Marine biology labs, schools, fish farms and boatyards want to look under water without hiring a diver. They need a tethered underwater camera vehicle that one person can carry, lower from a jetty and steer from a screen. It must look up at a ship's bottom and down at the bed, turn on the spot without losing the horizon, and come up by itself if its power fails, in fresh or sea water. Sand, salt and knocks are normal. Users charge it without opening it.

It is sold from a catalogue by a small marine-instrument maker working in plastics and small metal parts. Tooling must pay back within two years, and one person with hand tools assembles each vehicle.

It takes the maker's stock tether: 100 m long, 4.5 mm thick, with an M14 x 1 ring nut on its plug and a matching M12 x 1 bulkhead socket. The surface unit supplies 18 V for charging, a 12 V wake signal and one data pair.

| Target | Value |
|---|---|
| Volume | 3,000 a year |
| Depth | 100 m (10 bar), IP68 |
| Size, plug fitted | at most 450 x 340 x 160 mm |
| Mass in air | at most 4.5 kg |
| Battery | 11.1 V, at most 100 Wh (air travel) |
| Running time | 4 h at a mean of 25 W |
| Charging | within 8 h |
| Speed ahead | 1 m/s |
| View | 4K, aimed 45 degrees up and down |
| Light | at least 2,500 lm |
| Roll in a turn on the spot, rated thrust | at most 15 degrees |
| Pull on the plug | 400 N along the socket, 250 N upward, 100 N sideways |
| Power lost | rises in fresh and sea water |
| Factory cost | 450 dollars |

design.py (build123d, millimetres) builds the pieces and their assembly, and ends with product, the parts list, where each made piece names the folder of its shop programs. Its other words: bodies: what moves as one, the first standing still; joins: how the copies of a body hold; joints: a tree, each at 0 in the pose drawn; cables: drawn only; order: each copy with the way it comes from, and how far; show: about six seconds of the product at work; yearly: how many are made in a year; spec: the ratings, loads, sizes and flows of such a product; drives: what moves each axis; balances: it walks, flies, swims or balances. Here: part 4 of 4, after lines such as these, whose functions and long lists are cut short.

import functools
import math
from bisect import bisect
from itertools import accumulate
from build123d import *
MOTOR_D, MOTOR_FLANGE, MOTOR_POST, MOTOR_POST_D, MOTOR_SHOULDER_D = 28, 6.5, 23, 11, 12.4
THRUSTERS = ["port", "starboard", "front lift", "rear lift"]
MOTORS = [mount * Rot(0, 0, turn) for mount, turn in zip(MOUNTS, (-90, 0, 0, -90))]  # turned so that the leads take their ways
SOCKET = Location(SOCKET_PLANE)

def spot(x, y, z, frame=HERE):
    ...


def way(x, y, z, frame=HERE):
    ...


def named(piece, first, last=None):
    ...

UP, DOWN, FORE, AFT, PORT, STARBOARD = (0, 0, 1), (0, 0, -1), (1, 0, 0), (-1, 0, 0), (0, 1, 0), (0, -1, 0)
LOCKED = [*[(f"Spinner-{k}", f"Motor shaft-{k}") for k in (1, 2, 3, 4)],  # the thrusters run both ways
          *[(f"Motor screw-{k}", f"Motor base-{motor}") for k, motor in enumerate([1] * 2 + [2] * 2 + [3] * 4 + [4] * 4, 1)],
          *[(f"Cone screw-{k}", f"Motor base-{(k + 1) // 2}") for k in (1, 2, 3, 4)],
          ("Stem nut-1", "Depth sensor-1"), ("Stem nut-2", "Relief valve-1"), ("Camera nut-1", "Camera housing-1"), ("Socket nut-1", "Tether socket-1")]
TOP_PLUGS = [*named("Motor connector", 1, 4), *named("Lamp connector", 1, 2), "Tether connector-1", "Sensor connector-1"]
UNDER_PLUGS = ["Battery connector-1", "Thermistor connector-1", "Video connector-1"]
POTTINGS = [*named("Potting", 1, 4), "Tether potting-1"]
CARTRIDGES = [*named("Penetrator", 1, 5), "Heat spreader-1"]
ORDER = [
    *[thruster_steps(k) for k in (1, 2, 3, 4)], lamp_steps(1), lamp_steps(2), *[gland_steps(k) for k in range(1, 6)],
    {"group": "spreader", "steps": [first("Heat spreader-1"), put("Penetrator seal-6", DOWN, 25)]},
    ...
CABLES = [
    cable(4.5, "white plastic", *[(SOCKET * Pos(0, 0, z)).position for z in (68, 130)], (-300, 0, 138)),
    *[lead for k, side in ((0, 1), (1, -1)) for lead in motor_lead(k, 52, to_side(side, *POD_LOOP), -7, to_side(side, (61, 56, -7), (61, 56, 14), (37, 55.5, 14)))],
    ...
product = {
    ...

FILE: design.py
    "joins": [
        *[[f"{a}-{k}", f"{b}-{k}", how] for k in (1, 2, 3, 4) for a, b, how in (
            ("Stator", "Motor base", "glue"), ("Motor potting", "Motor base", "glue"), ("Motor potting", "Stator", "glue"),
            ("Magnet ring", "Rotor bell", "glue"), ("Motor shaft", "Rotor bell", "press"), ("Shaft clip", "Motor shaft", "snap"))],
        *[[f"Bearing outer ring-{k}", f"Motor base-{(k + 1) // 2}", "glue"] for k in range(1, 9)],
        *[[*threads, "glue"] for threads in LOCKED],  # medium thread locker, which a tool undoes
        *[[f"Bearing inner ring-{k}", f"Motor shaft-{(k + 1) // 2}", "press"] for k in range(1, 9)],  # a push fit on the ground shaft, between collar and shim
        *[[insert, "Hull base-1", "press"] for insert in named("Insert", 1, 16) + named("Floor insert", 1, 4)],  # set hot, so that the plastic flows into their knurls
        *[[insert, "Hull lid-1", "press"] for insert in named("Lid insert", 1, 2)],
        *[[f"Penetrator clip-{k}", cartridge, "snap"] for k, cartridge in enumerate(CARTRIDGES, 1)],
        *[[potting, f"Penetrator-{k}", "glue"] for k, potting in enumerate(POTTINGS, 1)],
        *[["Socket potting-1", other, "glue"] for other in ("Socket hood-1", "Tether socket-1")],
        *[[f"{a}-{k}", b, "press"] for k in (1, 2) for a, b in (("Hatch insert", "Lower shell-1"), ("Trim ring", f"Trim hatch-{k}"))],
        *[[f"LED-{k}", other, "glue"] for k in (1, 2) for other in (f"Lamp housing-{k}", f"Reflector-{k}")],
        *[[plug, "Main board-1", "solder"] for plug in TOP_PLUGS + UNDER_PLUGS],
        *[[plug, "Compass board-1", "solder"] for plug in named("Compass connector", 1, 2)],
        ["Desiccant-1", "Hull base-1", "glue"], ["Battery cushion-1", "Battery-1", "glue"], ["Video pad-1", "Video board-1", "glue"], ["Gap pad-1", "Main board-1", "glue"],
        ["Deck foam-1", "Deck-1", "glue"], ["Fore foam-1", "Upper shell-1", "glue"],
        *[[f"Side foam-{k}", "Hull base-1", "glue"] for k in (1, 2)],
        *[[f"{block}-1", "Upper shell-1", "glue"] for block in ("Tail foam left", "Tail foam right", "Nose foam")],
        ["Nose foam-2", "Lower shell-1", "glue"], ["Keel foam-1", "Lower tail-1", "glue"],
        *[[weight, "Lower shell-1", "glue"] for weight in ("Keel plate-1", "Bow weight-1")],  # bedded against rattling; the hull lies over them
    ],
    "joints": [{"name": name, "type": "hinge", "on": "hull", "moves": f"{name} rotor", "at": spot(0, 0, MOTOR_POST / 2, at), "axis": way(*UP, at)} for name, at in zip(THRUSTERS, MOTORS)],
    # 450 rpm/V is 0.021 N m/A: 0.10 N m at 4.7 A, 0.16 N m at 7.5 A. At 0.10 N m a pod gives about 9.6 N ahead and 8 N astern through its guards, and a lift thruster 6 N through its grille and slots.
    "drives": [{"joint": name, "by": [f"Stator-{k}", f"Magnet ring-{k}"], "rated": 0.1, "peak": 0.16, "speed": 4200 * 6} for k, name in enumerate(THRUSTERS, 1)],
    "balances": True,
    "cables": CABLES,
    "order": ORDER,
    "show": [
        {"light": True, "seconds": 0.5},
        {"move": {"front lift": 1080, "rear lift": -1080}, "seconds": 1.3, "steady": True},
        {"move": {"port": -1440, "starboard": 1440}, "seconds": 1.7, "steady": True},
        {"move": {"port": -2160, "starboard": 720}, "seconds": 1, "steady": True},
        {"move": {"port": -2880, "starboard": 1440, "front lift": 1800, "rear lift": -360}, "seconds": 1, "steady": True},
        {"move": {"front lift": 720, "rear lift": 720}, "seconds": 1.2, "steady": True},
    ],
    "spec": {"size": [305, 406, None], "grams": 3900, "volts": 11.1, "watts": 25, "run_hours": 4, "ip": 68,  # the watts are the mean of a dive
             "loads": [{"in": "Hull base-1", "bar": 10},  # 100 m of water, which presses from outside
                       {"on": "Tether plug-1", "newtons": 400, "way": way(*UP, SOCKET)},  # hauled aboard full of water, with a brief jerk
                       {"on": "Tether plug-1", "newtons": 250, "way": way(*UP), "at": spot(0, 0, 55, SOCKET)},  # pulled free from a snag under the boat
                       {"on": "Tether plug-1", "newtons": 100, "way": way(*STARBOARD), "at": spot(0, 0, 55, SOCKET)}]},  # a hand on the plug
}
